Public libraries pay us to find misplaced and missing books. Staff with hand readers need weeks for a large floor, and only while the library is closed. We need a wheeled inventory robot that drives along the shelves at night, reads the 13.56 MHz tags in the books, and returns to its dock by itself. By day it stands in the aisle as an information point, with a touch screen facing the readers. We build and maintain our own equipment, and two technicians take each robot to site in a van. Batteries, fuses and electronics must be reachable there with hand tools. Staff must be able to stop the robot at once and push it away by hand.

It works indoors on carpet and hard floors, among dust and paper fibres. Our workshop machines, cuts, bends, welds and prints; regular suppliers cast, mould, form plastics, coat and assemble electronics.

| Need | Target or limit |
|---|---|
| Quantity | 60 a year |
| Height of books' middles | 250 to 2,000 mm, no gap |
| Reading rate, 40 books a metre | 15,000 an hour |
| Travel speed | at least 0.4 m/s |
| Night's work | 9 h at 90 W average, 25.6 V battery |
| Aisle in which it turns round | 900 mm |
| Depth across the aisle | at most 560 mm |
| Height, parked / working | 1,700 / 3,000 mm |
| Mass | at most 90 kg |
| Floor | ramps 1 in 12, edges 3 mm |
| Push at 1,200 mm without overturning | 150 N |
| Moving parts in reach | 25 mm finger gap (ISO 13854), or stop on touch |
| Existing dock | two contacts, 120 mm apart, 103 mm above floor, at one end |
| Build cost / tooling | €12,000 each / €15,000 in all |

---

**Reaching 2,000 mm from a 1,700 mm robot**

The antenna must travel from 250 to 2,000 mm, which is 1,750 mm. That is more than the parked height, so no single-stage lift can do it. A fixed stack of antennas would stand over 2 m. A telescopic lift would fit, but it carries one head, which must then read 4.2 books a second.

I split the range between two single-stage lifts. Each head then reads 2.1 books a second, or 52 mm of shelf. The lower head's centre travels from 180 to 990 mm on an arm through a slot in the back. The upper one hangs from a rod that rises out of the body, from 1,109 to 2,254 mm. The openings of the two loops are 226 mm high and overlap by 107 mm between the ranges.

The faces of both heads run in one plane, 60 mm out from the base toward the shelf, so that both come equally close to the books. The price is that they can meet. The controller raises the upper head first, and contact edges back this up.

**Turning in a 900 mm aisle**

Two driven wheels stand at mid-length, with a castor near each corner. The robot turns about its centre and sweeps a 680 mm circle. With the driven wheels on one castor line, 170 mm off centre, the far corner would sweep 974 mm.

Six wheels on a rigid plate would lift the driven ones at every floor edge. Each drive therefore sits on a milled aluminium arm, pressed down by a 2.9 N/mm spring to a wheel load of about 160 N.

My mass estimate by groups is 77.5 kg, against a nominal 70 kg; I use the higher figure, 760 N.

- Ramp: 760/12 = 63 N. Two wheels at 5 N m on a 75 mm radius give 133 N.
- A 3 mm edge: a 50 mm castor needs 0.54 of its load. The leading pair then carries about 240 N, so 130 N. With a friction of 0.6, the tyres pull 0.6 × 320/(1 + 0.6 × 0.37) = 157 N in the worse direction.
- Brakes: 0.15 N m × 30/0.075 m = 60 N a wheel. They hold the ramp and stop the robot from 0.5 m/s in about 80 mm. Down the ramp only 120 − 63 = 57 N of this is left, and the stop takes 170 mm. With the heads up, brakes a quarter stronger would lift the trailing castors.

The axle runs in two 6003 bearings in the arm, so the gearbox supplies torque while the bearings take the wheel load.

**Keeping the weight low**

The chassis is a 5 mm steel plate 120 mm above the floor, with the 10 kg battery in a tray on it. Above that the frame is aluminium: four 30 × 30 profile posts and folded 3 mm decks. A welded steel frame would need a jig and put weight high up. Profile is sawn and tapped, and its slots take decks, lifts and covers.

Domed skids at the ends, 14 mm above the floor, catch a tilt along the travel. On entering a 1 in 12 ramp they lose 113/12 = 9.4 mm, which leaves over 4 mm.

**Two lifts from one set of parts**

Each lift has a size 15 rail on its own profile column and a 15 mm toothed belt. Motor, pulley, carriage, bracket and idler are common, which doubles their batch to 120 a year. A screw drive would leave over a metre of greased thread among paper fibres.

The upper lift moves nearly 4 kg, or 40 N. Its driver is held to 80 N, while the motor could give 1 N m × 5/0.0159 m = 314 N before losses. The motor's brake holds 157 N in the same way.

The rod is stainless tube, 25 × 1.5 mm, guided by an acetal bush at the column's head. Fully raised it stands 1,227 mm above the bush. The head's overhang puts about 1.6 N m into it, which bends the top by ML²/2EI, about 0.8 mm. The rail block's give adds to that, and the bush has 0.2 mm of play a side, so sway while driving is still to be tested.

**Metal near a loop antenna**

A closed metal ring round the loop would short its field. The 6 mm aluminium yokes are therefore M-shaped and open below. The antenna cases are printed PETG with ABS lids.

**A skin for 60 robots**

Injection tools for covers 600 mm wide would consume the tooling budget. I vacuum-form the large shells in 3 mm ABS. Front and rear halves share an outline, so two moulds give all four, at 120 draws each a year. The sides are drafted 2.5° for release.

The skirt's ends and the waist strips are laser-cut ABS bent hot over forms. Hood, shoulders and screen surround are printed and painted, with no tools. Small bosses and lugs are printed in ABS so that they can be solvent-bonded to the shells.

**Fingers**

The lower arm, with the leads on it, stops 26 mm short of the slot's ends, and its yoke passes the base at 28 mm. The upper strap passes the hood at 26 mm, and the block on the rod stops 25 mm above it. Under the lowered lower head only 17 mm remains to the floor. A contact edge there stops both lifts and backs them off.

**Power, stopping and cables**

A 25.6 V, 40 Ah battery holds 1,024 Wh; the night takes 810 Wh. Motors and drivers are standard 24 V units. Two nickel-plated copper studs meet the dock.

The stop button acts through a safety relay that removes motor torque and closes the brakes. A key switch frees the wheels so that staff can push the robot. Laser scanners at both ends, floor sensors and sonars also stop it. There is no bumper. Before release the leading end needs a soft one, wired to the safety relay, for people whom the scanners miss; its give must cover the whole stop, over 80 mm and still to be measured, and leave the scanner's view free. Down a ramp the controller must also hold the robot to 0.3 m/s, from which it stops in 170 × (0.3/0.5)² = 61 mm plus its reaction; this limit is still to be programmed and tested. The dock's end, backing at 0.1 m/s at most, stops in 80/25 = 3 mm plus its reaction, and needs only a thin strip that leaves the contacts free.

A drag chain in an aluminium channel follows each carriage. The upper head's leads run on through the rod and over its top; the lower head's lie on the arm.

**Building and opening it**

Posts go on the chassis first, then the lifts, assembled on the bench. Drives, castors and battery follow, then the loaded decks, top plate and wiring. Skirt and upper covers come next, then rear covers and front covers. Doors, antenna heads and the switch panel finish it.

Each front cover comes off with four screws just behind the side seams. With the lower one off, the battery lifts 38 mm and slides out forward. Branch fuses sit behind a magnetic lid at the waist.

**Check against the brief**

- Book heights: both ends met, with 180 and 2,254 mm at the heads' centres. From 990 to 1,109 mm only the loops' openings reach; reading there is to be tested.
- Reading rate: to be tested.
- Speed: met, 0.5 m/s, except down a ramp: there the bumper's give allows only 0.3 m/s, which misses the 0.4 m/s. This stays open: the motors must help the brakes before their torque is removed, or the buyer must be asked to allow 0.3 m/s there.
- Night's work: met at the 90 W average, using 79% of the battery. Aged to 80% it holds 819 Wh, so it must be changed by then.
- Aisle and depth: met as drawn, 680 mm circle and 504 mm. The feet make it 540 mm deep. A leading bumper rounded to 420 mm from the centre has 420 − 299 = 121 mm for its give and sweeps 840 mm; whether that covers the stop, and turning with 30 mm a side, are to be tested.
- Height: met, 1,501 mm parked and 2,646 mm raised, over the loop of leads.
- Mass: met by estimate, 77.5 kg without feet and bumpers; to be recalculated and weighed with both.
- Ramp and edges: met by calculation at 77.5 kg, if dusty floors give the friction of 0.48 that the edge needs; this is to be measured. Over a 3 mm edge the tyres can pull 157/0.54 = 290 N on the leading castors, 50 N more than now; if feet and bumpers add more, the drives need stiffer springs. At 4 mm the tyres are at their limit; higher sills need a run-up or a wedge.
- Push: missed. Toward the shelf it overturns at 760 × 0.178/1.2 = 113 N, and at 89 N with the castors swung inward. Along the travel it tilts onto the skids and goes over at about 130 N. On castors alone, meeting 150 N across needs a base over 600 mm deep or about 130 kg, and the brief excludes both. This is the main weakness. Before release, four corner feet, lowered to the floor whenever it stands, must take the tilt: 0.27 m from the centre of mass each way, they hold 760 × 0.27/1.2 = 171 N on 540 mm of depth, if ballast on the chassis makes up any mass short of 77.5 kg (at 70 kg they hold 154 N). They must stop on touch as they come down, and the key must also lift them; a pull from every side is to be tested, and what push they catch on the move, raised, has to be worked out. The model still lacks these feet, the leading bumper and the strip at the dock's end.
- Finger gap: met by distance at the base, 28 mm, and behind the hood, 26 mm. At the ends of the strokes, 26 mm in the slot and 25 mm over the hood leave at most 1 mm for the buffers' give; the slot must grow, and the rod and hanger lengthen, by that give. Under the lower head and between the heads it rests on the contact edges, whose stopping distance is to be tested.
- Dock: met as drawn, 120 mm apart at 103 mm; the strip beside the contacts is to be tried on it.
- Stop and push by hand: the button stops it in about 80 mm plus its reaction. The key frees the wheels, but the force to turn their gearboxes is to be measured.
- Service and van: battery, fuses and, with all front covers and the screen surround off, every deck are reached with hand tools. At 39 kg for each technician it can't be lifted in; the van needs a tail lift.
- Carpet and dust: the ramp leaves 133 − 63 = 70 N for a carpet's drag, not yet measured. Brushes at the slot and filters at the fans face the fibres; both are to be tested.
- Cost: not costed. Two moulds, sawn profile, common lift parts and printed covers serve it; feet and bumpers add to it, and the sum is due before release.

design.py (build123d, millimetres) builds the pieces and their assembly, and ends with product, the parts list, where each made piece names the folder of its shop programs. Its other words: bodies: what moves as one, the first standing still; joins: how the copies of a body hold; joints: a tree, each at 0 in the pose drawn; stops: copies that meet at the end of a range; couples: gears, screws, belts and cables; rolls: how it runs on the floor; springs: their two ends; cables: drawn only; order: each copy with the way it comes from, and how far; show: about six seconds of the product at work; along: threaded on before the wire is fixed; bends: pressed aside as the other moves; yearly: how many are made in a year; spec: the ratings, loads, sizes and flows of such a product; drives: what moves each axis; tools: tool points with their payload. Part 1 of 4:

FILE: design.py
"""Library inventory robot: a differential base that travels along the shelf (x) with its screen to the aisle (-y)
and two belt lifts that carry 13.56 MHz loop antennas past the books (+y)."""

import functools
import math

from build123d import *


UP, DOWN, LEFT, RIGHT, FRONT, BACK = (0, 0, 1), (0, 0, -1), (-1, 0, 0), (1, 0, 0), (0, -1, 0), (0, 1, 0)
PITCH = {3: 0.5, 4: 0.7, 5: 0.8, 6: 1, 8: 1.25, 12: 1.75}
CORE = {3: 2.5, 4: 3.3, 5: 4.2, 6: 5, 8: 6.8, 12: 10.2}
CLEAR = {3: 3.4, 4: 4.5, 5: 5.5, 6: 6.6, 8: 9}
RUN_OUT = 3  # pitches of core hole under a blind thread
LEAD_IN = 0.5
EDGE_BREAK = 0.3  # on the cut edges of the hanger and the kick plates, which a hand meets
FAR = 700  # a cut that reaches past everything

# ---- Skin. Rows are (height, half length, half depth).
CORNER_R, SIDE_R, SHELL_T, SEAM = 38, 1400, 3, 1.5
SHELL_DRAFT = 2.5  # the halves meet at the sides in a faint crease
LOWER_ROWS = [(150, 298, 222), (265, 277, 200), (375, 262, 186), (480, 250, 176), (584, 242, 171)]
LOWER_Z, WAIST_Z, WAIST_R = 164, 600, 24
CHEST_ROWS = [(715, 235, 166), (895, 236, 166), (1075, 241, 166), (1255, 250, 166)]
CHEST_Z, CHEST_TOP, CHEST_D = 732, 1212, CHEST_ROWS[0][2]
CHEST_KNEE = (-140, 1056, 50)  # y, z and radius where the white edge starts to climb
NECKLINE = [(122, 941, 24), (134, 1038, 38), (200, CHEST_KNEE[1])]
SHOULDER_TOP, SHOULDER_FOOT, SHOULDER_R, SHOULDER_EDGE, APRON_Z = 1243, 1076, 70, 35, 1024
SHOULDER_W, SHOULDER_SIDE_R, SHOULDER_LEAN, SHOULDER_FALL = 247.5, 720, 2.6, 0.2
WRAP_T, WRAP_FLAT = 4, 7  # hot-bent strips, and the flat between their bends
SKIRT, SKIRT_Z, SKIRT_TOP, SKIRT_SEAM = (297, 220, 850), 28, 145, 231  # half length, half depth, radius of the ends
SKIRT_EDGE = 3  # its lower edge is rounded only as far as the strip allows
SCAN_SLOT_Z, SCAN_SLOT_H, SCAN_SLOT_FROM = 62, 22, 11  # the slot starts so many degrees into the corner
BAND_H, BAND_PROUD, BAND_EDGE = 18, 2, 3
WAISTBAND, WAISTBAND_Z, WAISTBAND_TOP = (228, 159, 730), 572, 760
DISC_Z, DISC_D, DISC_GROOVE, DISC_RING, DISC_TAB = 666, 136, 4, 172, (36, 7)
HATCH_D, DISC_SPIGOT, DISC_RELIEF, MAGNET, MAGNET_HOLE = 112, 2, (64, 2), (6, 3), 6.1  # the disc is the lid over the staff's switches and fuses
MAGNET_AT = [(62 * math.cos(math.radians(a)), 62 * math.sin(math.radians(a))) for a in (90, 210, 330)]
PANEL_Y, COLLAR_WALL, COLLAR_LEDGE = 18, 5, 6  # a screwed panel closes the hatch behind the lid
PANEL_SWITCHES = {name: (32 * k, -12) for k, name in enumerate(("lifts", "key", "reset"), -1)}
FUSE_PITCH, FUSE_ROWS, FUSE_THREAD, FUSE_HOLE = 23, (17, 37), 12.7, 13  # half inch panel holders for 6.3 x 32 cartridges
FUSES = [(k * FUSE_PITCH / 2, FUSE_ROWS[k % 2]) for k in range(-2, 3)]
PANEL_HOLES = [(48 * math.cos(math.radians(a)), 48 * math.sin(math.radians(a))) for a in (30, 150, 270)]
FITTING_X, FITTING_HOLE = 132, 22.3  # 22 mm panel fittings to IEC 60947-5-1
MAIN_SWITCH_X, SONAR_Y, NUT_BRIDGE = -115, 28, 0.12  # a sonar's nut bridges the bowed wall
SCREEN_AT, SCREEN_TILT, SCREEN_LIT, SCREEN_PANEL = (0, -102, 1172), 35, (294, 165), (312, 184, 10)
SCREEN_DEPTH, VESA = 53, 75  # VESA 75
SURROUND = [(120, 943, 22), (132, 1048, 60), (187, 1128, 110), (187, 1268, 24)]
BIB_Y, BIB_R, SURROUND_EDGE, COVER_T, COVER_GAP = -171, 25, 8, 2.5, 0.8
MICROPHONE, MICROPHONE_Y = (90, 10, 3), -8
HOOD_TOP, HOOD_W, HOOD_EDGE = 1411, (123, 88), 14
HOOD_FRONT = [(1, 1250, 60), (24, 1325, 150), (29, HOOD_TOP)]
LIFT_SLOT_W, FINGER_GAP = 22, 26  # no end of a stroke closes to less than a finger's 25 to ISO 13854
BRUSH_T, BRUSH_BACK, SLOT_FRAME = 1.5, 7, (20, 14, 130)  # slot frame: width of a leg, thickness, height
SEAM_TAB, LOWER_LUG_Z, CHEST_LUG_Z, TAB_STEP = (30, 3, 16), (240, 500), (840, 1080), 24  # a tab stands over each lug
SEAM_LUG, LUG_SCREW_Y, LUG_FLOOR, LOCK_NUT = (46, 8, 20), 12, 4, (4, 7, 3.2, 1.8)  # the front covers are screwed on from outside, just behind the side seams
DOOR_X, DOOR_Z, DOOR, DOOR_LIP, DOOR_FRAME_T = 125, 990, (80, 320), (8, 18), 4
DOOR_HOLES = [(x, z) for x in (-25, 25) for z in (-151, 151)]
FAN, FAN_PITCH, FAN_Z = (50, 15), 40, 100

# ---- Chassis and drives
CHASSIS_Z, CHASSIS_T = 120, 5
CHASSIS_TOP = CHASSIS_Z + CHASSIS_T
WHEEL_D, WHEEL_W, WHEEL_Y = 150, 40, 175
AXLE_Z = WHEEL_D / 2
ARM_Y, ARM_W, ARM_BOSS, ARM_NOSE, ARM_SNOUT = 100, 38, 68, 24, (42, 72)  # snout: diameter, reach from the gearbox face
ARM_MID, SNOUT_BORE = ARM_Y + ARM_W / 2, 28
PIVOT_X, PIVOT_Z, PIVOT_D, BUSH_D, ARM_SWING = 115, 42, 10, 12, 4  # both pivots on one low line: a tyre's force changes both wheels' loads alike, by 0.37 of itself
SPRING_X, SHELF, SHELF_END, SHELF_HOLE = -55, (-13, -5), -70, 16
SPRING_WIRE, SPRING_D, SPRING_COILS, SPRING_FREE = 2.4, 25, 10, 81  # 2.9 N/mm; each wheel presses the floor with 160 N, enough to start the castors over an edge of 4
SPRING_L = CHASSIS_Z - AXLE_Z - SHELF[1]
DROOP_PAD, CHASSIS_SINK = (22, 3), 3.45
DROOP_Z = PIVOT_Z + (AXLE_Z + SHELF[0] - PIVOT_Z) / math.cos(math.radians(ARM_SWING)) - (PIVOT_X - SPRING_X + DROOP_PAD[0] / 2) * math.tan(math.radians(ARM_SWING))
WHEEL_BEARING, WHEEL_BEARING_AT = (17, 35, 10, 22.8), (34, 60)  # 6003: bore, outside, width, inner ring; from the gearbox face
HUB_AT, HUB_L, AXLE_KEY, TYRE_T = 73, 18, (5, 14), 13
RING_PRESS, KEY_PLAY = 0.01, 0.08  # M7 bores for outer rings; D10 slot for the gearbox's key
GEARBOX_D, GEARBOX_PILOT, GEARBOX_PCD, GEARBOX_SHAFT, GEARBOX_KEY = 62, (40, 2), 52, (14, 30), 5
GEARMOTOR_L, GEARMOTOR_OFFSET, MOTOR_PLUG = 215, 55, (18, 10)  # right-angle unit: length, motor's axis behind the flange, plug
GEARBOX_HOLES = [(GEARBOX_PCD / 2 * math.cos(math.radians(a)), GEARBOX_PCD / 2 * math.sin(math.radians(a))) for a in (45, 135, 225, 315)]
CLEVIS, CLEVIS_EAR, CLEVIS_BRIDGE, CLEVIS_PITCH = (20, 60, 90), 9.8, 52, 20
CASTOR_AT = [(x, y) for x in (-170, 170) for y in (-168, 168)]
CASTOR_D, CASTOR_W, CASTOR_WEB, CASTOR_H, CASTOR_TRAIL = 50, 50, 12, 70, 15  # twin wheels: the outer ones bear 190 from the middle, so 115 N on the screen overturn it (90 with the forks swung in)
CASTOR_STEM, CASTOR_COLLAR, CASTOR_BLOCK, CASTOR_PITCH = (12, 25), (24, 11), 55, 42  # stem: thread and length; collar: across flats, and room for a spanner
CASTOR_BLOCK_HOLES = [(x * CASTOR_PITCH / 2, 0) for x in (-1, 1)]
SCANNER_X, SCANNER, SCANNER_PITCH, SCANNER_PAD = 250, (50, 70), 40, 10
CONTACT_AT, CONTACT_Z, CONTACT_BLOCK, CONTACT_PITCH = [(-275, -60), (-275, 60)], 103, (20, 44, 30), 30
BATTERY, BATTERY_Y, TRAY_T, TRAY_L, STRAP_W = (260, 168, 210), -56, 1.5, 306, 50
BATTERY_PAD, PAD_SQUEEZED = (220, 40, 5), 3.5
STRAP_HOLES = [(x, y) for x in (-145, 145) for y in (-15, 15)]
CABLE_HOLE_X, CABLE_HOLE_D = 195, 44
SKIRT_BLOCK, SKIRT_BLOCK_X, SKIRT_BLOCK_IN = (30, 20, 20), 160, 12
SPLICE_W, SPLICE_Z = 26, 52
KICK_X, KICK_Z, KICK_POST_D, KICK_POST_AT = 222, 30, 20, (234, 135)  # steel plates back the skirt's ends under the scanners' slots
KICK_TOP, DRIVER_HOLE = KICK_Z + CHASSIS_T, 12
SKID, SKID_AT = (26, 16, 10), (268, 120)  # domed and 14 over the floor, they clear a ramp of 1 in 12; they catch a tilt along x only, up to 135 N at the shoulders
CLIFF, CLIFF_AT, CLIFF_PITCH, CLIFF_EYE = (20, 32, 12), (260, 165), 24, 10

# ---- Frame
PROFILE, PROFILE_SLOT, PROFILE_LIP, PROFILE_FLOOR, END_THREAD = 30, 8.2, 2.2, 9, 24  # 30 x 30, slot 8
POST_X, POST_Y, FRONT_POST_TOP, REAR_POST_TOP = 170, 130, 1060, 1212
POST_FACE = POST_Y + PROFILE / 2
DECK_T, DECK_R, DECK_FLANGE, DECK_SCREW_Z = 3, 4, 50, (-20, -40)
DECK_Z = {"Drive deck": 410, "Power deck": 570, "Control deck": 790, "Computer deck": 955}
CLINCH_HOLE, BIB_RIB_X = 5.4, 70
LEDGE_PIN = (4, 26)  # the decks slide in on spring pins in the posts
TOP_PLATE_W, TOP_NOTCH = 424, (-90, 34)
BOSS, BOSS_KEY, BOSS_SEAT, BOSS_WELL = (20, 24), (7.8, 2, 5), 8, 9
LOWER_BOSS_Z, WAISTBAND_BOSS_Z, FRONT_BOSS_Z, REAR_BOSS_Z = (240, 500), (620, 712), (800, 1020), (800, 1180)
HOOD_BOSSES = [(x, y) for x in (-104, 104) for y in (50, 130)]
SHOULDER_BOSSES, SHOULDER_STRUT = [(145, 45), (195, 45), (195, 95)], (198, -128)
SURROUND_BOSSES = [(x, s) for x in (-172, 172) for s in (0, 65)]

# ---- Lifts. Offsets in x count from the column toward its belt, but those on a carriage count away from it.
ROD_D, ROD_WALL, ROD_Y, ROD_TOP = 25, 1.5, 125, 1484
COLUMN_Y, RAIL, RAIL_PITCH, RAIL_Z, GUIDE_BLOCK, GUIDE_PITCH = 57, 15, 60, 135, (34, 28, 61), 26  # size 15 rail
RAIL_Y = COLUMN_Y + PROFILE / 2
RAIL_GAP = 2  # each rail ends so far under its column's head, so that the block's wiper stays on it at the top buffer
CARRIAGE_Y = RAIL_Y + GUIDE_BLOCK[1]
CARRIAGE_X, CARRIAGE_H, CARRIAGE_LOW, CARRIAGE_FLOOR = (-54, 24), 64, 197, 11.5
PULLEY_RELIEF = (-22, 17, 3)  # in the carriage's face, for the pulleys' flanges: from x, from z, depth
CLAMP_GAP, CAP, CAP_SINK = 1, (48, 19.5, 48), 4.5
CAP_HOLES = [(x, z) for x in (-18, 18) for z in (-10, 10)]
CAP_DROP = 10  # on a carriage the cap sits low, between the guide block's screws
CLAMP_HOLES = [(x, z - CAP_DROP) for x, z in CAP_HOLES]
GUIDE_HOLES = [(x * GUIDE_PITCH / 2, z * GUIDE_PITCH / 2) for x in (-1, 1) for z in (-1, 1)]
TEETH, BELT_PITCH, PULLEY_D, FLANGE_D, PULLEY_W, LIFT_BELT = 20, 5, 30.7, 35, 20, (15, 1.7)  # HTD 5M
BELT_X, PULLEY_Z = 36, 160
PULLEY_Y = CARRIAGE_Y - PULLEY_D / 2 - LIFT_BELT[1] - 0.05
BELT_CLAMP_HOLES = [(-BELT_X + x, z) for x in (-12.5, 12.5) for z in (-9, 9)]
MOTOR_X, MOTOR_PLATE_T, MOTOR_PLATE_H, MOTOR_PLATE_PITCH = 66, 4, 64, 40
NEMA, NEMA_PITCH, NEMA_PILOT, LIFT_SHAFT = 57, 47.14, 38.1, (14, 38)  # NEMA 23 face
NEMA_HOLES = [(x * NEMA_PITCH / 2, y * NEMA_PITCH / 2) for x in (-1, 1) for y in (-1, 1)]
HEAD_W, HEAD_H, HEAD_LIP, ROD_BUSH_D, BUSH_GROOVE = 46, 22, 2, 30, (4.4, 0.8)
LIP_PLAY = (0.05, 0.5)  # a side, on the lower head and on the one with the rod's bush
IDLER_BEARING, IDLER_SLEEVE = (8, 22, 7, 12.5), 4  # 608
BUFFER, BUFFER_AT, PAD = (15, 40), (20, 112), (10, 3)
UPPER_STROKE, LOWER_STROKE, LOWER_NOW = 1145, 810, 270
LIFTS = [(0, -1, UPPER_STROKE, 0), (56, 1, LOWER_STROKE, LOWER_NOW)]  # column x, side of its belt, stroke, place as drawn
LOWER_X = LIFTS[1][0]
STAY_X, STAY_T, STAY_R, STAY_FLANGE, STAY_FOOT = LOWER_X / 2, 2, 2.5, 26, 40  # its web stands between the carriages, 3 from each
STAY_FEET, STAY_SCREW_Z = ((580, 750), (962, 1000)), (600, 730, 980)  # the feet lie between the decks' flanges
STAY_Y, STAY_NUT_X, STAY_PAD, STAY_PAD_Z = WAISTBAND[1] - WRAP_T, 14, (16, 13.4, 8), (850, 980)
CHAIN_X, CHAIN_Y, CHAIN_D, CHAIN_END = 74, (58, 126), 15, 16  # drag chains 18 x 15: their fixed and moving strands
CHAIN_DROP, CHAIN_LENGTHS = 30, (700, 540)
CHAIN_HOLES, CHAIN_ANCHOR_PITCH = [(-41, z) for z in (-22, 22)], 12
TROUGH, TROUGH_Z, ANCHOR_UP, TROUGH_DECKS = (25, 70, 2), ((720, 1350), (605, 1075)), 15, ("Control deck", "Computer deck")  # a channel guides each chain
LOWER_ARM, ARM_FOOT_T, FOOT_SINK, LOWER_ARM_PITCH = (12, 30), 6, 2.85, 16
ARM_RISE, LOWER_ARM_UP, ARM_LEADS = 22, 39, 20  # the arm's height over its carriage and over the antenna's middle; that of the leads on it
ARM_LOW, ARM_Z = CARRIAGE_LOW + ARM_RISE, CARRIAGE_LOW + ARM_RISE + LOWER_NOW
LIFT_SLOT_Z = (ARM_LOW - LOWER_ARM[1] / 2 - FINGER_GAP, ARM_LOW + LOWER_STROKE + LOWER_ARM[1] / 2 + ARM_LEADS + FINGER_GAP)

# ---- Scanning heads. Their origin is the middle of the antenna's back.
ANTENNA, ANTENNA_Y, ANTENNA_DROP, LID_T = (296, 306, 26), 256, 375, 3  # how far back they stand: the lower yoke passes the band at 28
ANTENNA_NUB, NUB_X = (25, 7, 5), -78
CONTACT_EDGE, CONTACT_EDGE_Y = (278, 12, 10), 17  # above and below the lower antenna
UPPER_EDGE, UPPER_EDGE_Y = (278, 19, 5), 13  # a flat white one covers the upper antenna's underside
ANTENNA_WINDOW = [(94, -108, 14), (94, 100, 7), (58, 55, 12)]
YOKE_T, YOKE_R, HANGER_W, CRANK_Z = 6, 7, 54, 132
HANGER_Y = CHEST_D + FINGER_GAP  # the strap passes the hood's back by more than a finger
TONGUE_W, CLIP_Z, TIE_Y = 40, (205, 295), 226
YOKE = [(116, 120, 8), (116, -50, 4), (99, -50, 4), (99, 111, 9), (55, 63, 16)]
YOKE_HOLES = [(x, z) for x in (-107.5, 107.5) for z in (-40, 86)]
LID_HOLES = [(-100, 134), (100, 134), *[(x, -118) for x in (-104, -42, 42, 104)]]
LOOP_OUTER, LOOP_WINDOW, LOOP_Y, BOARD_T = (141, -146, 126), (116, -126, 100), 15, 1.6
LOOP_HOLES = [(x, z) for x in (-121.5, 121.5) for z in (-90, 70)] + [(0, 107), (54, 107), (86, -132)]  # the last three stand by the plugs
CAMERA_Z, CAMERA_PITCH, CAMERA_EYES = 78, 60, [(0, 12), (-15, 5), (15, 5)]  # lens, lamp and range finder
HEAD_PORTS = {"coax": (36, 108, 14), "camera": (-16, 82, 20), "lamp": (100, -135, 12)}  # x, z, hole; each passes its push-on plug
TRIMMER = (42, 122.5, 3.5)  # the loop is tuned through a hole in the lid
YOKE_PORTS = [HEAD_PORTS[name] for name in ("coax", "camera")]
LAMP_OUT = (15, 106)  # plug on the antenna board for the camera's lamp

# ---- Electrics. Boxed units: deck, x, y, size, sockets.
UNITS = {
    "Wheel driver": ("Drive deck", -92, -52, (97, 150, 31), 6),
    "Upper lift driver": ("Drive deck", 10, -52, (76, 118, 34), 5),
    "Lower lift driver": ("Drive deck", 100, -52, (76, 118, 34), 5),
    "Tag reader": ("Control deck", 32, -52, (100, 150, 35), 4),
    "Network switch": ("Control deck", 117, -52, (50, 140, 26), 6),
    "Navigation computer": ("Computer deck", -72, -52, (120, 130, 48), 5),
    "Inventory computer": ("Computer deck", 72, -52, (120, 130, 48), 5),
}
EAR, EAR_T, SOCKET = 10, 2, (14, 11, 6)
DIN_AT, DIN_L, DIN_RAIL = (76, -40), 140, (35, 7.5, 1)  # top hat rail to EN 60715
DIN_UNITS = {"Contactor": (29, (45, 80, 72), 4), "Precharge timer": (55.5, (6.2, 90, 80), 2), "Safety relay": (71, (22.5, 99, 96), 5),
             "Stabiliser": (92, (17.5, 90, 58), 2), "Converter": (122, (40, 110, 90), 5)}
BOARDS = {"Power board": ("Power deck", -74, -50, (130, 120)), "Control board": ("Control deck", -86, -50, (110, 140))}
BOARD_EDGE, SPACER_H = 5, 10
POWER_PLUGS = {"battery": (-52, 32), "charger": (-52, -36), "motors": (52, 36), "converter": (52, 8), "control": (52, -16), "meter": (52, -38),
               "switch": (-26, 42), "release": (-57, 15), "precharge": (0, 54), "fuse 1": (-42, 16), "fuse 2": (-40, -22), "fuse 3": (20, 42), "fuse 4": (20, 14), "fuse 5": (20, -14)}
CONTROL_PLUGS = {"supply": (-46, 36), "can": (-46, 18), "fan 1": (-46, 0), "fan 2": (-46, -18), "link": (-46, -36), "stop": (24, 61),
                 "limit 1": (46, 36), "limit 2": (46, 18), "limit 3": (46, 0), "limit 4": (46, -18), "lamp 1": (12, -61), "lamp 2": (-12, -61),
                 "end 1": (-24, 61), "end 2": (0, 61), "sonar 1": (46, 52), "sonar 2": (46, -52), "edges": (46, -35), "upper edge": (-46, -52)}

SCREEN_PLANE = Plane(SCREEN_AT, RIGHT, (0, -math.cos(math.radians(SCREEN_TILT)), math.sin(math.radians(SCREEN_TILT))))
CROWN_Z, FOOT_Z = REAR_POST_TOP + DECK_T, FRONT_POST_TOP + DECK_T


# ======== Features


def facing(point, way, across=None):
    """A place whose z points along way."""
    return (Plane(point, across, way) if across else Plane(point, z_dir=way)).location


def back(way):
    return tuple(-v for v in way)


def slab(x0, x1, y0, y1, z0, z1, mode=Mode.ADD):
    with Locations(((x0 + x1) / 2, (y0 + y1) / 2, (z0 + z1) / 2)):
        Box(abs(x1 - x0), abs(y1 - y0), abs(z1 - z0), mode=mode)


def peg(d, points, way, length, mode=Mode.ADD):
    with Locations(*[facing(p, way) for p in points]):
        Cylinder(d / 2, length, align=(Align.CENTER, Align.CENTER, Align.MIN), mode=mode)


def drill(d, points, way, depth):
    peg(d, points, way, depth, Mode.SUBTRACT)


def tap(d, points, way, depth):
    """Blind threads."""
    drill(d, points, way, depth)
    drill(CORE[d], points, way, depth + RUN_OUT * PITCH[d])


def sink(d, points, way, depth=LEAD_IN):
    """A 90 degree chamfer or countersink at the mouth of holes of diameter d."""
    with Locations(*[facing(p, way) for p in points]):
        Cone(d / 2 + depth, d / 2, depth, align=(Align.CENTER, Align.CENTER, Align.MIN), mode=Mode.SUBTRACT)


def figure(points, plane=Plane.XY, inset=0):
    """A closed outline through (u, v) or (u, v, corner radius)."""
    with BuildSketch() as s:
        Polygon(*[p[:2] for p in points], align=None)
        for p in points:
            if len(p) > 2:
                fillet(s.vertices().sort_by_distance((*p[:2], 0))[0], p[2])
        if inset:
            offset(amount=-inset, kind=Kind.INTERSECTION)
    return plane * s.sketch


def both_sides(half):
    """The right half of a symmetric outline, and its mirror image."""
    return half + [(-p[0], *p[1:]) for p in reversed(half)]


def folded(points, t, r, plane):
    """The section of a bent sheet along its middle line; r is the inside radius."""
    with BuildSketch() as s:
        with BuildLine():
            FilletPolyline(*points, radius=r + t / 2)
        trace(line_width=t)
    return plane * s.sketch


def turned(profile):
    """A round piece about z, from its (radius, z) outline."""
    with BuildPart() as p:
        revolve(figure(profile, Plane.XZ), Axis.Z)
    return p.part


def sleeve(bore, outside, length, edge=0.3):
    a, b = bore / 2, outside / 2
    return [(a + edge, 0), (b - edge, 0), (b, edge), (b, length - edge), (b - edge, length), (a + edge, length), (a, length - edge), (a, edge)]


def rim(faces):
    """The edges round a patch of faces."""
    edges = [e for f in faces for e in f.edges()]
    return [e for e in edges if sum(e.is_same(o) for o in edges) == 1]


def across_y(y):
    """The x-z plane at y; extrusions from it run toward the front."""
    return Plane.XZ.offset(-y)


# ======== Skin


def shell_section(z, w, d, inset, reach):
    """The front half of the body's plan, up to y = reach."""
    draft = math.radians(SHELL_DRAFT)
    ox, oy = w - SIDE_R * math.cos(draft), SIDE_R * math.sin(draft)
    side, corner = SIDE_R - inset, CORNER_R - inset
    turn = math.asin((d - CORNER_R + oy) / (side - corner))
    flat = ox + (side - corner) * math.cos(turn)
    blend = Vector(ox + side * math.cos(turn), oy - side * math.sin(turn))
    end = Vector(ox + math.sqrt(side**2 - (oy - reach) ** 2), reach)
    with BuildSketch() as s:
        with BuildLine():
            Line((-flat, inset - d), (flat, inset - d))
            RadiusArc((flat, inset - d), blend, -corner)
            RadiusArc(blend, end, -side)
            Line(end, (-end.X, end.Y))
            RadiusArc((-end.X, end.Y), (-blend.X, blend.Y), -side)
            RadiusArc((-blend.X, blend.Y), (-flat, inset - d), -corner)
        make_face()
    return Pos(0, 0, z) * s.sketch


@functools.cache
def lower_body(inset, reach):
    """The flared lower body, which curls in toward the waistband."""
    z, w, d = LOWER_ROWS[-1]
    rise = [(WAIST_Z + 1 - z) * k / 4 for k in range(5)]
    with BuildPart() as p:
        loft([shell_section(*row, inset, reach) for row in LOWER_ROWS])
        loft([shell_section(z + h, w, d, WAIST_R - math.sqrt((WAIST_R - inset) ** 2 - h * h), reach) for h in rise])
    return p.part


@functools.cache
def chest_body(inset, reach):
    with BuildPart() as p:
        loft([shell_section(*row, inset, reach) for row in CHEST_ROWS])
    return p.part


def half_shell(body, z0, z1):
    """A formed half, trimmed to its box."""
    add(body(0, 2))
    add(body(SHELL_T, 4), mode=Mode.SUBTRACT)
    slab(-FAR, FAR, -FAR, -SEAM / 2, z0, z1, Mode.INTERSECT)


def over_chest(inset=0):
    """Seen from the side: all above the chest's white edge."""
    return figure([(-FAR, CHEST_KNEE[1]), CHEST_KNEE, (0, CHEST_TOP), (FAR, CHEST_TOP), (FAR, 2 * FAR), (-FAR, 2 * FAR)], Plane.YZ, inset)


def neckline(inset=0):
    """Seen from the front: the notch for the bib."""
    return figure(both_sides(NECKLINE + [(NECKLINE[-1][0], CHEST_TOP)]), across_y(CHEST_KNEE[0]), inset)


def lift_slot():
    return figure([(-LOWER_X + x * LIFT_SLOT_W / 2, LIFT_SLOT_Z[k], 8) for x, k in ((-1, 0), (1, 0), (1, 1), (-1, 1))], Plane.XZ)


@functools.cache
def on_seams(body, heights, up=0):
    """Places inside both side seams, with x outward and y toward the rear."""
    flank = lambda z: max((point for point, _ in body(SHELL_T, 4).find_intersection_points(Axis((0, 0, z), RIGHT))), key=lambda point: point.X)
    places = []
    for z in heights:
        low, high = flank(z + up - 5), flank(z + up + 5)
        for side in (-1, 1):
            at, rise = [Vector(side * v.X, 0, v.Z) for v in ((low + high) / 2, high - low)]
            places.append(facing(at, rise * side, Vector(BACK).cross(rise) * side))
    return places


def on_waist_seam(side):
    return [facing((side * (WAISTBAND[0] - WRAP_T), 0, z), (0, 0, side), (side, 0, 0)) for z in WAISTBAND_BOSS_Z]


SHELL_FLANK, WAIST_FLANK = (SIDE_R - SHELL_T, SHELL_DRAFT), (WAISTBAND[2] - WRAP_T, 0)  # inside radius, and slant at the seam


def lug_seat(radius, slant):
    """Where the screw enters a lug's bowed face, with z outward."""
    start = math.radians(slant)
    a = math.asin(math.sin(start) + LUG_SCREW_Y / radius)
    return facing((radius * (math.cos(a) - math.cos(start)), LUG_SCREW_Y, 0), (math.cos(a), math.sin(a), 0), UP)


def screw_holes(seats):
    with Locations(*seats):
        Cylinder(CLEAR[4] / 2, 4 * WRAP_T, mode=Mode.SUBTRACT)


def flank_seats(body, heights):
    return [Rot(0, 0, 180) * lug * lug_seat(*SHELL_FLANK) for lug in on_seams(body, heights)]


def rear_openings(body, boss_heights, lug_heights):
    """A rear shell is drawn facing the front like its twin, and turned round when placed."""
    extrude(lift_slot(), FAR, dir=FRONT, mode=Mode.SUBTRACT)
    drill(BOSS_WELL, [(x, 0, z) for x in (-POST_X, POST_X) for z in boss_heights], FRONT, FAR)
    screw_holes(flank_seats(body, lug_heights))


def door_opening(x):
    w, h = DOOR[0] / 2, DOOR[1] / 2
    return figure([(x - w, DOOR_Z - h, 10), (x + w, DOOR_Z - h, 10), (x + w, DOOR_Z + h, 10), (x - w, DOOR_Z + h, 10)], Plane.XZ)


def make_lower_front_shell():
    with BuildPart() as p:
        half_shell(lower_body, LOWER_Z, WAIST_Z)
        drill(DISC_RING, [(0, 0, DISC_Z)], FRONT, FAR)
    return p.part


def make_lower_rear_shell():
    with BuildPart() as p:
        half_shell(lower_body, LOWER_Z, WAIST_Z)
        rear_openings(lower_body, LOWER_BOSS_Z, LOWER_LUG_Z)
    return p.part


def make_chest_front_shell():
    with BuildPart() as p:
        half_shell(chest_body, CHEST_Z, CHEST_TOP)
        extrude(over_chest(), FAR, both=True, mode=Mode.SUBTRACT)
        extrude(neckline(), FAR, dir=FRONT, mode=Mode.SUBTRACT)
        drill(DISC_RING, [(0, 0, DISC_Z)], FRONT, FAR)
    return p.part


def make_chest_rear_shell():
    with BuildPart() as p:
        half_shell(chest_body, CHEST_Z, CHEST_TOP)
        rear_openings(chest_body, REAR_BOSS_Z, CHEST_LUG_Z)
        for x in (-DOOR_X, DOOR_X):
            extrude(door_opening(x), FAR, dir=FRONT, mode=Mode.SUBTRACT)
    return p.part


def wrap_corner(w, d, end_r):
    """For a hot-bent strip: x where its corner starts, and the half angle of its bowed end."""
    a = math.asin((d - CORNER_R) / math.hypot(end_r - CORNER_R, WRAP_FLAT)) - math.atan2(WRAP_FLAT, end_r - CORNER_R)
    return w - end_r * (1 - math.cos(a)) - WRAP_FLAT * math.sin(a) - CORNER_R * math.cos(a), math.degrees(a)


def wrap_plan(size, inset, z):
    flat, a = wrap_corner(*size)
    d, corner, end_r = size[1] - inset, CORNER_R - inset, size[2] - inset
    with BuildSketch() as s:
        with BuildLine():
            for k in (1, -1):
                edge = Line((-k * flat, -k * d), (k * flat, -k * d))
                for radius, angle in ((corner, 90 - a), (end_r, 2 * a)):
                    edge = JernArc(edge @ 1, edge % 1, radius, angle)
                    edge = PolarLine(edge @ 1, WRAP_FLAT, direction=edge % 1)
                JernArc(edge @ 1, edge % 1, corner, 90 - a)
        make_face()
    return Pos(0, 0, z) * s.sketch


def wrap(size, z0, z1, proud=0):
    extrude(wrap_plan(size, -proud, z0), z1 - z0)
    extrude(wrap_plan(size, WRAP_T, z0), z1 - z0, mode=Mode.SUBTRACT)


def keep_side_and_end():
    """The band is two strips, each along one side and round one end."""
    x, y = SKIRT_SEAM - SEAM / 2, SKIRT[1] / 2
    extrude(figure([(x, -FAR), (x, -y), (-x - SEAM, y), (-x - SEAM, FAR), (-FAR, FAR), (-FAR, -FAR)]), FAR, dir=UP, mode=Mode.INTERSECT)


def make_skirt_side():  # cemented edge to edge to its end, as the two are too long to bend in one
    with BuildPart() as p:
        slab(-SKIRT_SEAM - SEAM / 2, SKIRT_SEAM - SEAM / 2, -SKIRT[1], WRAP_T - SKIRT[1], SKIRT_Z, SKIRT_TOP)
        fillet(p.edges().group_by(Axis.Z)[0].sort_by(Axis.Y)[0], SKIRT_EDGE)
    return p.part


def skirt_end():
    """The scanner looks out through a slot from corner to corner."""
    with BuildPart() as strip:
        wrap(SKIRT, SKIRT_Z, SKIRT_TOP)
        fillet(strip.faces().sort_by(Axis.Z)[0].outer_wire().edges(), SKIRT_EDGE)
    add(strip.part)
    slab(-FAR, -SKIRT_SEAM - SEAM / 2, -FAR, FAR, 0, FAR, Mode.INTERSECT)
    (flat, bow), a = wrap_corner(*SKIRT), math.radians(SCAN_SLOT_FROM + 3)
    for k in (-1, 1):
        out = Vector(-math.sin(a), k * math.cos(a), 0)
        with BuildSketch(Plane((-flat, k * (SKIRT[1] - CORNER_R), SCAN_SLOT_Z), (-math.cos(a), -k * math.sin(a), 0), out)) as mouth:
            with Locations((CORNER_R * (1 - math.radians(3)), 0)):
                SlotOverall(2 * CORNER_R, SCAN_SLOT_H)
        extrude(mouth.sketch, 2 * CORNER_R, dir=out, mode=Mode.SUBTRACT)
    slab(-FAR, -flat - 0.7 * CORNER_R, -FAR, FAR, SCAN_SLOT_Z - SCAN_SLOT_H / 2, SCAN_SLOT_Z + SCAN_SLOT_H / 2, Mode.SUBTRACT)
    for k in (-1, 1):  # bridges carry the strip under the slot through the bending
        with Locations(Pos(-flat, k * (SKIRT[1] - CORNER_R), SCAN_SLOT_Z) * Rot(0, 0, -k * bow) * Pos(WRAP_T / 2 - CORNER_R, -k * WRAP_FLAT / 2)):
            Box(WRAP_T, WRAP_FLAT, SCAN_SLOT_H + 2)


def make_left_skirt():
    with BuildPart() as p:
        skirt_end()
        centre = Vector(SKIRT[2] - SKIRT[0], 0, CONTACT_Z)
        for _, y in CONTACT_AT:  # windows for the charging contacts
            drill(23, [(-SKIRT[0] + 15, y * (1 - 13 / SKIRT[2]), CONTACT_Z)], Vector(-SKIRT[0], y, CONTACT_Z) - centre, 30)
    return p.part


def make_right_skirt():
    with BuildPart() as p:
        skirt_end()
    return p.part


def make_skirt_splice():  # bonded behind the joint of side and end, up to the corner
    x, y = -math.floor(wrap_corner(*SKIRT)[0]), WRAP_T - SKIRT[1]
    with BuildPart() as p:
        slab(x, x + SPLICE_W, y, y + WRAP_T, SPLICE_Z, CHASSIS_Z - 2)
    return p.part


def make_band():
    with BuildPart() as p:
        extrude(wrap_plan(SKIRT, -BAND_PROUD, 0), BAND_H)
        fillet(p.edges().filter_by(Plane.XY), BAND_EDGE)
        extrude(wrap_plan(SKIRT, WRAP_T, 0), BAND_H, mode=Mode.SUBTRACT)
        keep_side_and_end()
    return p.part


def disc_outline(grow, y):
    with BuildSketch(across_y(y)) as s:
        Circle(DISC_D / 2 + grow)
        with Locations((0, -DISC_D / 2)):
            RectangleRounded(DISC_TAB[0] + 2 * grow, 2 * (DISC_TAB[1] + grow), 3 + grow)
        fillet([v for v in s.vertices() if abs(math.hypot(v.X, v.Y) - DISC_D / 2 - grow) < 0.01 and v.Y < -1], 2)
    return s.sketch


def make_front_waistband():
    with BuildPart() as p:
        wrap(WAISTBAND, WAISTBAND_Z, WAISTBAND_TOP)
        slab(-FAR, FAR, -SEAM / 2, FAR, 0, 2 * FAR, Mode.SUBTRACT)
        extrude(Pos(0, 0, DISC_Z) * disc_outline(DISC_GROOVE, 0), FAR, dir=FRONT, mode=Mode.SUBTRACT)
        drill(FITTING_HOLE, [(x, 0, DISC_Z) for x in (-FITTING_X, FITTING_X)], FRONT, FAR)
    return p.part


def sonar_seat(side):
    """A point on the waistband's bowed end, and the way out there."""
    r, a = WAISTBAND[2], math.asin(SONAR_Y / WAISTBAND[2])
    return (side * (WAISTBAND[0] - r * (1 - math.cos(a))), SONAR_Y, DISC_Z), (side * math.cos(a), math.sin(a), 0)


def rear_waistband(side):
    wrap(WAISTBAND, WAISTBAND_Z, WAISTBAND_TOP)
    slab(LOWER_X + side * LIFT_SLOT_W / 2, side * FAR, SEAM / 2, FAR, 0, 2 * FAR, Mode.INTERSECT)
    drill(BOSS_WELL, [(side * POST_X, 0, z) for z in WAISTBAND_BOSS_Z], BACK, FAR)
    seat, out = sonar_seat(side)
    drill(FITTING_HOLE, [Vector(seat) + Vector(out)], back(out), 2 * WRAP_T)
    screw_holes([lug * lug_seat(*WAIST_FLANK) for lug in on_waist_seam(side)])


def make_left_rear_waistband():
    with BuildPart() as p:
        rear_waistband(-1)
        drill(FITTING_HOLE, [(MAIN_SWITCH_X, 0, DISC_Z)], BACK, FAR)
        drill(CLEAR[4], [(STAY_NUT_X, 0, z) for z in WAISTBAND_BOSS_Z], BACK, FAR)
    return p.part


def make_right_rear_waistband():
    with BuildPart() as p:
        rear_waistband(1)
    return p.part


def make_waist_disc():
    """A lid, flush in the waistband with a groove all round. Three magnets hold it; a nail gets behind its tab."""
    with BuildPart() as p:
        extrude(disc_outline(0, 0), WRAP_T, dir=FRONT)
        chamfer(p.faces().sort_by(Axis.Y)[0].edges(), 1)
        peg(HATCH_D - 0.8, [(0, 0, 0)], BACK, DISC_SPIGOT)
        drill(MAGNET_HOLE, [(x, 0, z) for x, z in MAGNET_AT], FRONT, MAGNET[1])
        slab(-FAR, FAR, -DISC_RELIEF[1], 0, -FAR, -DISC_RELIEF[0], Mode.SUBTRACT)
    return p.part


def make_hatch_ring():  # bonded behind the waistband
    with BuildPart() as p:
        peg(DISC_RING - 2, [(0, 0, 0)], BACK, WRAP_T)
        drill(HATCH_D, [(0, 0, 0)], BACK, WRAP_T)
        drill(MAGNET_HOLE, [(x, 0, z) for x, z in MAGNET_AT], BACK, WRAP_T)
    return p.part


def make_hatch_collar():  # bonded behind the ring; its ledge takes the switch panel
    seat = PANEL_Y + WRAP_T
    with BuildPart() as p:
        peg(HATCH_D + 2 * COLLAR_WALL, [(0, WRAP_T, 0)], BACK, PANEL_Y + COLLAR_LEDGE)
        drill(HATCH_D, [(0, 0, 0)], BACK, seat)
        drill(HATCH_D - 2 * COLLAR_WALL, [(0, 0, 0)], BACK, FAR)
        lugs = [(x, seat, z) for x, z in PANEL_HOLES]
        peg(12, lugs, BACK, COLLAR_LEDGE)
        drill(4, lugs, BACK, COLLAR_LEDGE)
    return p.part


def make_switch_panel():  # carries the five branch fuses, the reset button and the switches that release the brakes
    with BuildPart() as p:
        with BuildSketch(Plane.XZ):
            Circle(HATCH_D / 2 - 0.5)
            with Locations(*PANEL_HOLES):
                Circle(CLEAR[3] / 2, mode=Mode.SUBTRACT)
            with Locations(*PANEL_SWITCHES.values()):
                Circle(FITTING_HOLE / 2, mode=Mode.SUBTRACT)
            with Locations(*FUSES):
                Circle(FUSE_HOLE / 2, mode=Mode.SUBTRACT)
        extrude(amount=WRAP_T, dir=BACK)
    return p.part


@functools.cache
def shoulder_body(inset):
    slope = (SHOULDER_TOP - SHOULDER_FOOT) / CHEST_D
    side_view = [(-300, 0), (300, 0), (300, SHOULDER_TOP), (0, SHOULDER_TOP, SHOULDER_R), (-300, SHOULDER_TOP - 300 * slope)]
    with BuildPart() as p:
        with BuildSketch(Plane(Pos(SHOULDER_W, 0, CHEST_TOP) * Rot(0, SHOULDER_LEAN, 0) * Pos(0, 0, -250))) as plan:
            Rectangle(2 * (SHOULDER_W - 10 - inset), 2 * (CHEST_D - inset))
            with Locations((-SHOULDER_SIDE_R, 0)):
                Circle(SHOULDER_SIDE_R - inset, mode=Mode.INTERSECT)
            fillet(plan.vertices().sort_by(Axis.X)[-2:], CORNER_R - inset)
        extrude(amount=350)
        extrude(figure(side_view, Plane.YZ.offset(SURROUND[-1][0]), inset), FAR, dir=(1, 0, -SHOULDER_FALL), both=True, mode=Mode.INTERSECT)
        fillet([e for e in rim([f for f in p.faces() if f.normal_at().Z > 0.5]) if e.center().X > 80], SHOULDER_EDGE - inset)
    return p.part


@functools.cache
def hood_body(inset):
    low = CROWN_Z - 20
    side_view = [(HOOD_FRONT[0][0], low), *HOOD_FRONT, (CHEST_D, HOOD_TOP), (CHEST_D, low)]
    taper = (HOOD_W[0] - HOOD_W[1]) / (HOOD_TOP - CROWN_Z)
    front_view = both_sides([(HOOD_W[0] + 40 * taper, CROWN_Z - 40), (HOOD_W[1] - 20 * taper, HOOD_TOP + 20)])
    with BuildPart() as p:
        extrude(figure(side_view, Plane.YZ, inset), FAR, both=True)
        extrude(figure(front_view, Plane.XZ, inset), FAR, both=True, mode=Mode.INTERSECT)
        flanks = [f for f in p.faces() if abs(f.normal_at().X) > 0.5]
        edges = [*rim(flanks), *p.faces().sort_by(Axis.Z)[-1].edges().filter_by(Axis.X)]
        fillet([e for e in edges if e.center().Z > low + inset + 1], HOOD_EDGE - inset)
    return p.part


@functools.cache
def surround_body(inset):
    tilt, face = math.tan(math.radians(SCREEN_TILT)), SCREEN_PLANE.offset(COVER_T + 0.5).origin
    crease, top = face.Z + (BIB_Y - face.Y) / tilt, SURROUND[-1][1] + 20
    side_view = [(BIB_Y, 900), (BIB_Y, crease, BIB_R), (BIB_Y + (top - crease) * tilt, top), (0, top), (0, 900)]
    with BuildPart() as p:
        extrude(figure(side_view, Plane.YZ, inset), FAR, both=True)
        extrude(figure(both_sides(SURROUND), Plane.XZ, inset), FAR, both=True, mode=Mode.INTERSECT)
        fillet(rim([f for f in p.faces() if f.normal_at().Y < -0.5]), SURROUND_EDGE - inset)
    return p.part


def make_screen_surround():
    """The bezel and its bib, screwed from behind to the top plate."""
    bosses = [SCREEN_PLANE.from_local_coords((x, s, -SCREEN_DEPTH)) for x, s in SURROUND_BOSSES]
    open_back = [(BIB_Y + 11, 900), (BIB_Y + 11, SHOULDER_FOOT - 12), (5, SHOULDER_TOP - 12), (5, 900)]
    with BuildPart() as p:
        add(surround_body(0))
        add(surround_body(COVER_T), mode=Mode.SUBTRACT)
        extrude(figure(open_back, Plane.YZ), FAR, both=True, mode=Mode.SUBTRACT)
        with BuildSketch(SCREEN_PLANE) as window:
            RectangleRounded(SCREEN_LIT[0] + 1, SCREEN_LIT[1] + 1, 3)
            with Locations((4, -106), (22, -106)):  # sound holes
                Circle(1.5)
        extrude(window.sketch, 10, mode=Mode.SUBTRACT)
        drill(5, [(0, MICROPHONE_Y, SURROUND[-1][1])], DOWN, 2 * COVER_T)  # for the microphone's lead
        edge, z = -POST_FACE - 0.5, DECK_Z["Computer deck"]
        for x in (-BIB_RIB_X, BIB_RIB_X):  # a pushed bib comes to rest on the deck's edge
            extrude(figure([(BIB_Y + 2, z - 8), (edge, z - 8), (edge, z + 5), (BIB_Y + 2, z + 32)], Plane.YZ.offset(x)), 2, both=True)
        peg(12, bosses, SCREEN_PLANE.z_dir, SCREEN_DEPTH + 1.5)
        drill(5, bosses, SCREEN_PLANE.z_dir, 12)
    return p.part


def make_hood():
    """Covers the head of the upper lift."""
    feet = [(x, y, CROWN_Z) for x, y in HOOD_BOSSES]
    with BuildPart() as p:
        add(hood_body(0))
        add(hood_body(COVER_T), mode=Mode.SUBTRACT)
        slab(-FAR, FAR, -FAR, FAR, CROWN_Z + 0.5, 0, Mode.SUBTRACT)
        peg(12, feet, UP, 16)
        for x, y in HOOD_BOSSES:
            slab(x, math.copysign(HOOD_W[0] - 4, x), y - 2, y + 2, CROWN_Z + 0.5, CROWN_Z + 16)
        drill(5, feet, UP, 16)
        drill(ROD_D + 4, [(0, ROD_Y, HOOD_TOP)], DOWN, 10)
    return p.part


@functools.cache
def shoulder():
    feet = [(x, y, CROWN_Z) for x, y in SHOULDER_BOSSES]
    with BuildPart() as dark:
        extrude(over_chest(COVER_GAP), FAR, both=True)
        extrude(neckline(COVER_GAP), FAR, dir=FRONT)
        slab(HOOD_W[1] + 20, FAR, -FAR, FAR, APRON_Z, 2 * FAR, Mode.INTERSECT)
        extrude(figure(both_sides(SURROUND), across_y(COVER_GAP), -COVER_GAP), FAR, dir=FRONT, mode=Mode.SUBTRACT)
        slab(0, HOOD_W[0] + COVER_GAP - 4, 0, FAR, 0, 2 * FAR, Mode.SUBTRACT)
        add(hood_body(-COVER_GAP), mode=Mode.SUBTRACT)
    with BuildPart() as strut:  # props the front end on the top plate's foot
        peg(12, [(*SHOULDER_STRUT, FOOT_Z)], UP, SHOULDER_TOP - FOOT_Z)
        add(shoulder_body(1), mode=Mode.INTERSECT)
    with BuildPart() as p:
        add(shoulder_body(0))
        add(shoulder_body(COVER_T), mode=Mode.SUBTRACT)
        add(dark.part, mode=Mode.INTERSECT)
        for x, y, z in feet:
            peg(12, [(x, y, z)], UP, SHOULDER_TOP - (x + 6 - SURROUND[-1][0]) * SHOULDER_FALL - z - 0.1)
        add(strut.part)
        drill(5, [*feet, (*SHOULDER_STRUT, FOOT_Z)], UP, 12)
    return p.part


def make_right_shoulder():
    return shoulder()


def make_left_shoulder():
    with BuildPart() as p:
        add(shoulder())
        mirror(about=Plane.YZ, mode=Mode.REPLACE)
    return p.part


def make_service_door():
    with BuildPart() as p:
        with BuildSketch(Plane.XZ):
            RectangleRounded(DOOR[0] - 2 * SEAM, DOOR[1] - 2 * SEAM, 10 - SEAM)
            with Locations(*DOOR_HOLES):
                Circle(CLEAR[3] / 2, mode=Mode.SUBTRACT)
            with Locations((0, FAN_Z)):
                with GridLocations(FAN_PITCH, FAN_PITCH, 2, 2):
                    Circle(CLEAR[4] / 2, mode=Mode.SUBTRACT)
                for row, length in enumerate((22, 38, 44, 44, 38, 22)):
                    with Locations((0, (row - 2.5) * 8)):
                        SlotOverall(length, 4.5, mode=Mode.SUBTRACT)
        extrude(amount=SHELL_T, dir=BACK)
    return p.part


def make_door_frame():  # bonded behind the opening
    with BuildPart() as p:
        with BuildSketch(Plane.XZ):
            RectangleRounded(DOOR[0] + 20, DOOR[1] + 24, 12)
            RectangleRounded(DOOR[0] - 2 * DOOR_LIP[0], DOOR[1] - 2 * DOOR_LIP[1], 6, mode=Mode.SUBTRACT)
            with Locations(*DOOR_HOLES):
                Circle(2, mode=Mode.SUBTRACT)
        extrude(amount=DOOR_FRAME_T)
    return p.part


def keep_lining(thickness):
    """Keeps what lies in a layer behind the flared shell's broad face."""
    add(lower_body(SHELL_T, 4), mode=Mode.INTERSECT)
    add(Pos(0, thickness, 0) * lower_body(SHELL_T, 4), mode=Mode.SUBTRACT)


def make_slot_frame():  # bonded inside the lower rear shell, round the foot of the lift's slot
    (leg, t, h), gap = SLOT_FRAME, LIFT_SLOT_W / 2 + BRUSH_BACK + 1
    half = [(gap + leg, LOWER_Z + h, 4), (gap, LOWER_Z + h, 4), (gap, LIFT_SLOT_Z[0] - 0.5, 3)]
    with BuildPart() as p:
        extrude(Pos(-LOWER_X, 0, 0) * figure(both_sides([(gap + leg, LOWER_Z), *half]), Plane.XZ), FAR, dir=FRONT)
        keep_lining(t)
    return p.part


def make_seam_tab():
    """One wing is bonded inside a rear shell's flank; the other laps behind the front shell, so that the seam can't step."""
    (length, t, h), crease = SEAM_TAB, math.radians(SHELL_DRAFT + 0.3)
    fall = length / 2 * math.tan(crease)
    with BuildPart() as p:
        extrude(figure([(0, 0), (-fall, -length / 2), (-fall - t, -length / 2), (-fall - t, length / 2), (-fall - 1.5, length / 2), (-fall - 0.1, length / 2 - 3), (-0.2, 0)]), h / 2, both=True)
    return p.part


def seam_lug(radius, slant):
    """One wing is bonded inside a front cover's flank. The other slides behind the rear cover, and a screw through that draws a lock nut onto the floor of its pocket."""
    (length, t, h), a = SEAM_LUG, math.radians(slant)
    with BuildPart() as p:
        with BuildSketch():
            Polygon((0, -length / 2), (0, length / 2 - 5), (-3, length / 2), (-t, length / 2), (-t, -length / 2), align=None)
            for k in (-1, 1):
                with Locations((-radius * math.cos(a), k * radius * math.sin(a))):
                    Circle(radius, mode=Mode.INTERSECT)
        extrude(amount=h / 2, both=True)
        screw_holes([lug_seat(radius, slant)])
        with BuildSketch(Plane(lug_seat(radius, slant)).offset(-LUG_FLOOR)):
            RegularPolygon(LOCK_NUT[1] / 2 + 0.1, 6, major_radius=False)
        extrude(amount=-t, mode=Mode.SUBTRACT)
    return p.part


def make_seam_lug():
    return seam_lug(*SHELL_FLANK)


def make_waistband_lug():
    return seam_lug(*WAIST_FLANK)


def shell_boss(length, skin=None):
    """Two keys stand in a post's slot: in front the boss only bears there, at the rear a sunk screw holds it. The shell is bonded on in place, with the frame as its jig."""
    (w, h), (key_w, key_d, key_h) = BOSS, BOSS_KEY
    with BuildPart() as p:
        slab(-w / 2, w / 2, -length, 0, -h / 2, h / 2)
        if skin:
            add(skin, mode=Mode.INTERSECT)
        for k in (-1, 1):
            slab(-key_w / 2, key_w / 2, 0, key_d, k * h / 2, k * (h / 2 - key_h))
        drill(CLEAR[4], [(0, 0, 0)], FRONT, length)
        drill(BOSS_WELL, [(0, -BOSS_SEAT, 0)], FRONT, length)
        eave = BOSS_WELL / math.sqrt(8)  # the well is printed lying, under a pointed roof
        extrude(figure([(0, 0), (eave, eave), (0, 2 * eave), (-eave, eave)], across_y(-BOSS_SEAT)), length, dir=FRONT, mode=Mode.SUBTRACT)
    return p.part


def make_flare_boss():
    return shell_boss(80, Pos(-POST_X, POST_FACE, -LOWER_BOSS_Z[0]) * lower_body(SHELL_T, 4))


def make_waist_boss():
    return shell_boss(40, Pos(-POST_X, POST_FACE, -LOWER_BOSS_Z[1]) * lower_body(SHELL_T, 4))


def make_waistband_boss():
    return shell_boss(WAISTBAND[1] - WRAP_T - POST_FACE)

def make_chest_boss():
    return shell_boss(CHEST_D - SHELL_T - POST_FACE)


def skirt_block(bow):
    w, d, h = SKIRT_BLOCK
    with BuildPart() as p:
        with BuildSketch():
            with Locations((0, d / 2 - SKIRT_BLOCK_IN)):
                Rectangle(w, d)
            if bow:
                with Locations((0, bow - SKIRT_BLOCK_IN + 0.01)):
                    Circle(bow, mode=Mode.INTERSECT)
            Circle(2.5, mode=Mode.SUBTRACT)  # for an M4 insert
        extrude(amount=h)
    return p.part


def make_skirt_side_block():
    return skirt_block(0)


def make_skirt_end_block():
    return skirt_block(SKIRT[2] - WRAP_T)


# ======== Chassis and drives. The rear drive is drawn; the front one is its mirror image.


def twice(points):
    return [(k * x, k * y) for k in (-1, 1) for x, y in points]


def mirrored(points):
    return [(x, k * y) for k in (-1, 1) for x, y in points]


POSTS = [(x, y) for y in (-POST_Y, POST_Y) for x in (-POST_X, POST_X)]
COLUMNS = [(x, COLUMN_Y) for x, *_ in LIFTS]
BLOCK_BOLTS = [(x + u, y + v) for x, y in CASTOR_AT for u, v in CASTOR_BLOCK_HOLES]
CLEVIS_BOLTS = mirrored([(PIVOT_X, ARM_MID + k * CLEVIS_PITCH / 2) for k in (-1, 1)])
SPRING_SEATS = mirrored([(SPRING_X, ARM_MID)])
BUFFER_SEATS = [(x + side * BUFFER_AT[0], BUFFER_AT[1]) for x, side, *_ in LIFTS]
STRAP_BOLTS = [(x, BATTERY_Y + y) for x, y in STRAP_HOLES]
SIDE_BLOCKS = twice([(x, SKIRT[1] - WRAP_T - SKIRT_BLOCK_IN) for x in (-SKIRT_BLOCK_X, SKIRT_BLOCK_X)])
END_BLOCKS = twice([(SKIRT[0] - WRAP_T - SKIRT_BLOCK_IN, 0)])
SCANNER_BOLTS = twice([(SCANNER_X, k * SCANNER_PITCH / 2) for k in (-1, 1)])
CABLE_HOLES = twice([(CABLE_HOLE_X, 0)])
CONTACT_BOLTS = [(x, y + k * CONTACT_PITCH / 2) for x, y in CONTACT_AT for k in (-1, 1)]
KICK_POSTS, SKIDS, CLIFFS = [twice(mirrored([at])) for at in (KICK_POST_AT, SKID_AT, CLIFF_AT)]
CLIFF_BOLTS = [(x, y + k * CLIFF_PITCH / 2) for x, y in CLIFFS for k in (-1, 1)]


def make_chassis():
    sunk = BLOCK_BOLTS + CLEVIS_BOLTS + SPRING_SEATS
    holes = {CLEAR[8]: POSTS + COLUMNS + KICK_POSTS, CLEAR[6]: sunk, 5: BUFFER_SEATS + STRAP_BOLTS, CLEAR[4]: SIDE_BLOCKS + END_BLOCKS,
             CLEAR[3]: SCANNER_BOLTS, 4: CONTACT_BOLTS, CABLE_HOLE_D: CABLE_HOLES}
    with BuildPart() as p:
        with BuildSketch():
            add(wrap_plan(SKIRT, WRAP_T + 2, 0))
            with Locations(*twice([(0, WHEEL_Y)])):
                RectangleRounded(WHEEL_D - 6, WHEEL_W + 10, 6, mode=Mode.SUBTRACT)
            for d, places in holes.items():
                with Locations(*places):
                    Circle(d / 2, mode=Mode.SUBTRACT)
        extrude(amount=CHASSIS_T)
        sink(CLEAR[6], [(x, y, CHASSIS_T) for x, y in sunk], DOWN, CHASSIS_SINK)
    return p.part


def make_kick_plate():
    """Backs the skirt's end at toe height, and carries two skids and two cliff sensors."""
    holes = {CLEAR[8]: KICK_POSTS + SKIDS, CLIFF_EYE: CLIFFS, 3: CLIFF_BOLTS, DRIVER_HOLE: END_BLOCKS}  # a driver reaches the skirt's screw through the last
    with BuildPart() as p:
        with BuildSketch() as s:
            add(wrap_plan(SKIRT, WRAP_T + 0.5, 0))
            with Locations((KICK_X + FAR / 2, 0)):
                Rectangle(FAR, FAR, mode=Mode.INTERSECT)
            fillet(s.vertices().group_by(Axis.X)[0], 4)
            for d, places in holes.items():
                with Locations(*[at for at in places if at[0] > 0]):
                    Circle(d / 2, mode=Mode.SUBTRACT)
        extrude(amount=CHASSIS_T)
    return p.part


def make_kick_post():
    length = CHASSIS_Z - KICK_TOP
    with BuildPart() as p:
        peg(KICK_POST_D, [(0, 0, 0)], UP, length)
        tap(8, [(0, 0, 0)], UP, 18)
        tap(8, [(0, 0, length)], DOWN, 18)
    return p.part


ARM_PIVOT = Vector(PIVOT_X, PIVOT_Z - AXLE_Z)


def arm_outline():
    boss, nose = ARM_BOSS / 2, ARM_NOSE / 2
    a = math.degrees(math.acos((boss - nose) / ARM_PIVOT.length))
    below, above = [ARM_PIVOT.normalized().rotate(Axis.Z, k * a) for k in (-1, 1)]
    with BuildSketch(Plane.XZ) as s:
        Circle(boss)
        with Locations(ARM_PIVOT):
            Circle(nose)
        Polygon(below * boss, ARM_PIVOT + below * nose, ARM_PIVOT + above * nose, above * boss, align=None)
        with Locations((SHELF_END / 2, sum(SHELF) / 2)):
            RectangleRounded(-SHELF_END, SHELF[1] - SHELF[0], 2)
        fillet([c for c in s.vertices() if -boss - 1 < c.X < -boss / 2 and c.Y < -1], 7)
    return s.sketch


def make_swing_arm():
    """Carries the gearmotor on one face and the axle's two bearings in its snout."""
    seat, (x, z, _) = WHEEL_BEARING_AT[1] + WHEEL_BEARING[2], ARM_PIVOT
    with BuildPart() as p:
        extrude(arm_outline(), ARM_W, dir=BACK)
        peg(ARM_SNOUT[0], [(0, 0, 0)], BACK, ARM_SNOUT[1])
        drill(WHEEL_BEARING[1] - RING_PRESS, [(0, 0, 0)], BACK, seat)
        drill(SNOUT_BORE, [(0, 0, 0)], BACK, FAR)
        drill(GEARBOX_PILOT[0], [(0, 0, 0)], BACK, GEARBOX_PILOT[1] + 1)
        sink(GEARBOX_PILOT[0], [(0, 0, 0)], BACK)
        sink(WHEEL_BEARING[1] - RING_PRESS, [(0, GEARBOX_PILOT[1] + 1, 0)], BACK)
        drill(CLEAR[5], [(u, 0, v) for u, v in GEARBOX_HOLES], BACK, ARM_W)
        drill(BUSH_D, [(x, 0, z)], BACK, ARM_W)  # H7
        sink(BUSH_D, [(x, 0, z)], BACK)
        sink(BUSH_D, [(x, ARM_W, z)], FRONT)
        drill(SHELF_HOLE, [(SPRING_X, ARM_W / 2, SHELF[1])], DOWN, SHELF[1] - SHELF[0])
    return p.part


def make_front_swing_arm():
    with BuildPart() as p:
        add(make_swing_arm())
        mirror(about=Plane.XZ, mode=Mode.REPLACE)
    return p.part


def clevis_outline():
    w, gap, h = CLEVIS[1] / 2, CLEVIS[1] / 2 - CLEVIS_EAR, CLEVIS[2]
    return figure(both_sides([(w, 0), (w, -h, 2), (gap, -h, 2), (gap, -CLEVIS_BRIDGE, 4.5)]), Plane.YZ)


def make_pivot_clevis():
    with BuildPart() as p:
        extrude(clevis_outline(), CLEVIS[0] / 2, both=True)
        drill(PIVOT_D, [(0, -FAR / 2, PIVOT_Z - CHASSIS_Z)], BACK, FAR)  # H7, both ears in line
        tap(6, [(0, k * CLEVIS_PITCH / 2, 0) for k in (-1, 1)], DOWN, 13)
    return p.part


# Turned pieces: (radius, z) from the outer end toward the chuck.
AXLE_HEAD, AXLE_SEAT, AXLE_END = GEARBOX_PILOT[1] + 0.5 - WHEEL_BEARING_AT[0], HUB_AT + HUB_L - 1 - WHEEL_BEARING_AT[0], 75
AXLE = [(5, AXLE_END), (6, AXLE_END - 1), (6, AXLE_SEAT + 3), (4.7, AXLE_SEAT + 3), (4.7, AXLE_SEAT), (8, AXLE_SEAT), (8.5, AXLE_SEAT - LEAD_IN), (8.5, 0), (11, 0), (11, AXLE_HEAD + LEAD_IN), (10.5, AXLE_HEAD)]
AXLE_SOCKET, AXLE_KEY_AT = GEARBOX_SHAFT[1] - 1.5, HUB_AT + HUB_L / 2 - WHEEL_BEARING_AT[0] - 0.5
PIN_R, PIN_L = PIVOT_D / 2 - 0.02, CLEVIS[1] + 0.3
PIVOT_PIN = [(PIN_R - LEAD_IN, PIN_L + 4), (PIN_R, PIN_L + 3.5), (PIN_R, PIN_L + 1.1), (4, PIN_L + 1.1), (4, PIN_L), (PIN_R, PIN_L), (PIN_R, 0), (7, 0), (7, -3.5), (6.5, -4)]
GUIDE_L, GUIDE_STOP = 26, CHASSIS_Z - DROOP_Z + DROOP_PAD[1]
SPRING_GUIDE = [(3.2, GUIDE_STOP + 14), (4, GUIDE_STOP + 13.2), (4, GUIDE_STOP + 2), (3.1, GUIDE_STOP + 2), (3.1, GUIDE_STOP), (5, GUIDE_STOP), (5, GUIDE_L), (8, GUIDE_L), (9, GUIDE_L - 1), (9, 0.3), (8.7, 0)]
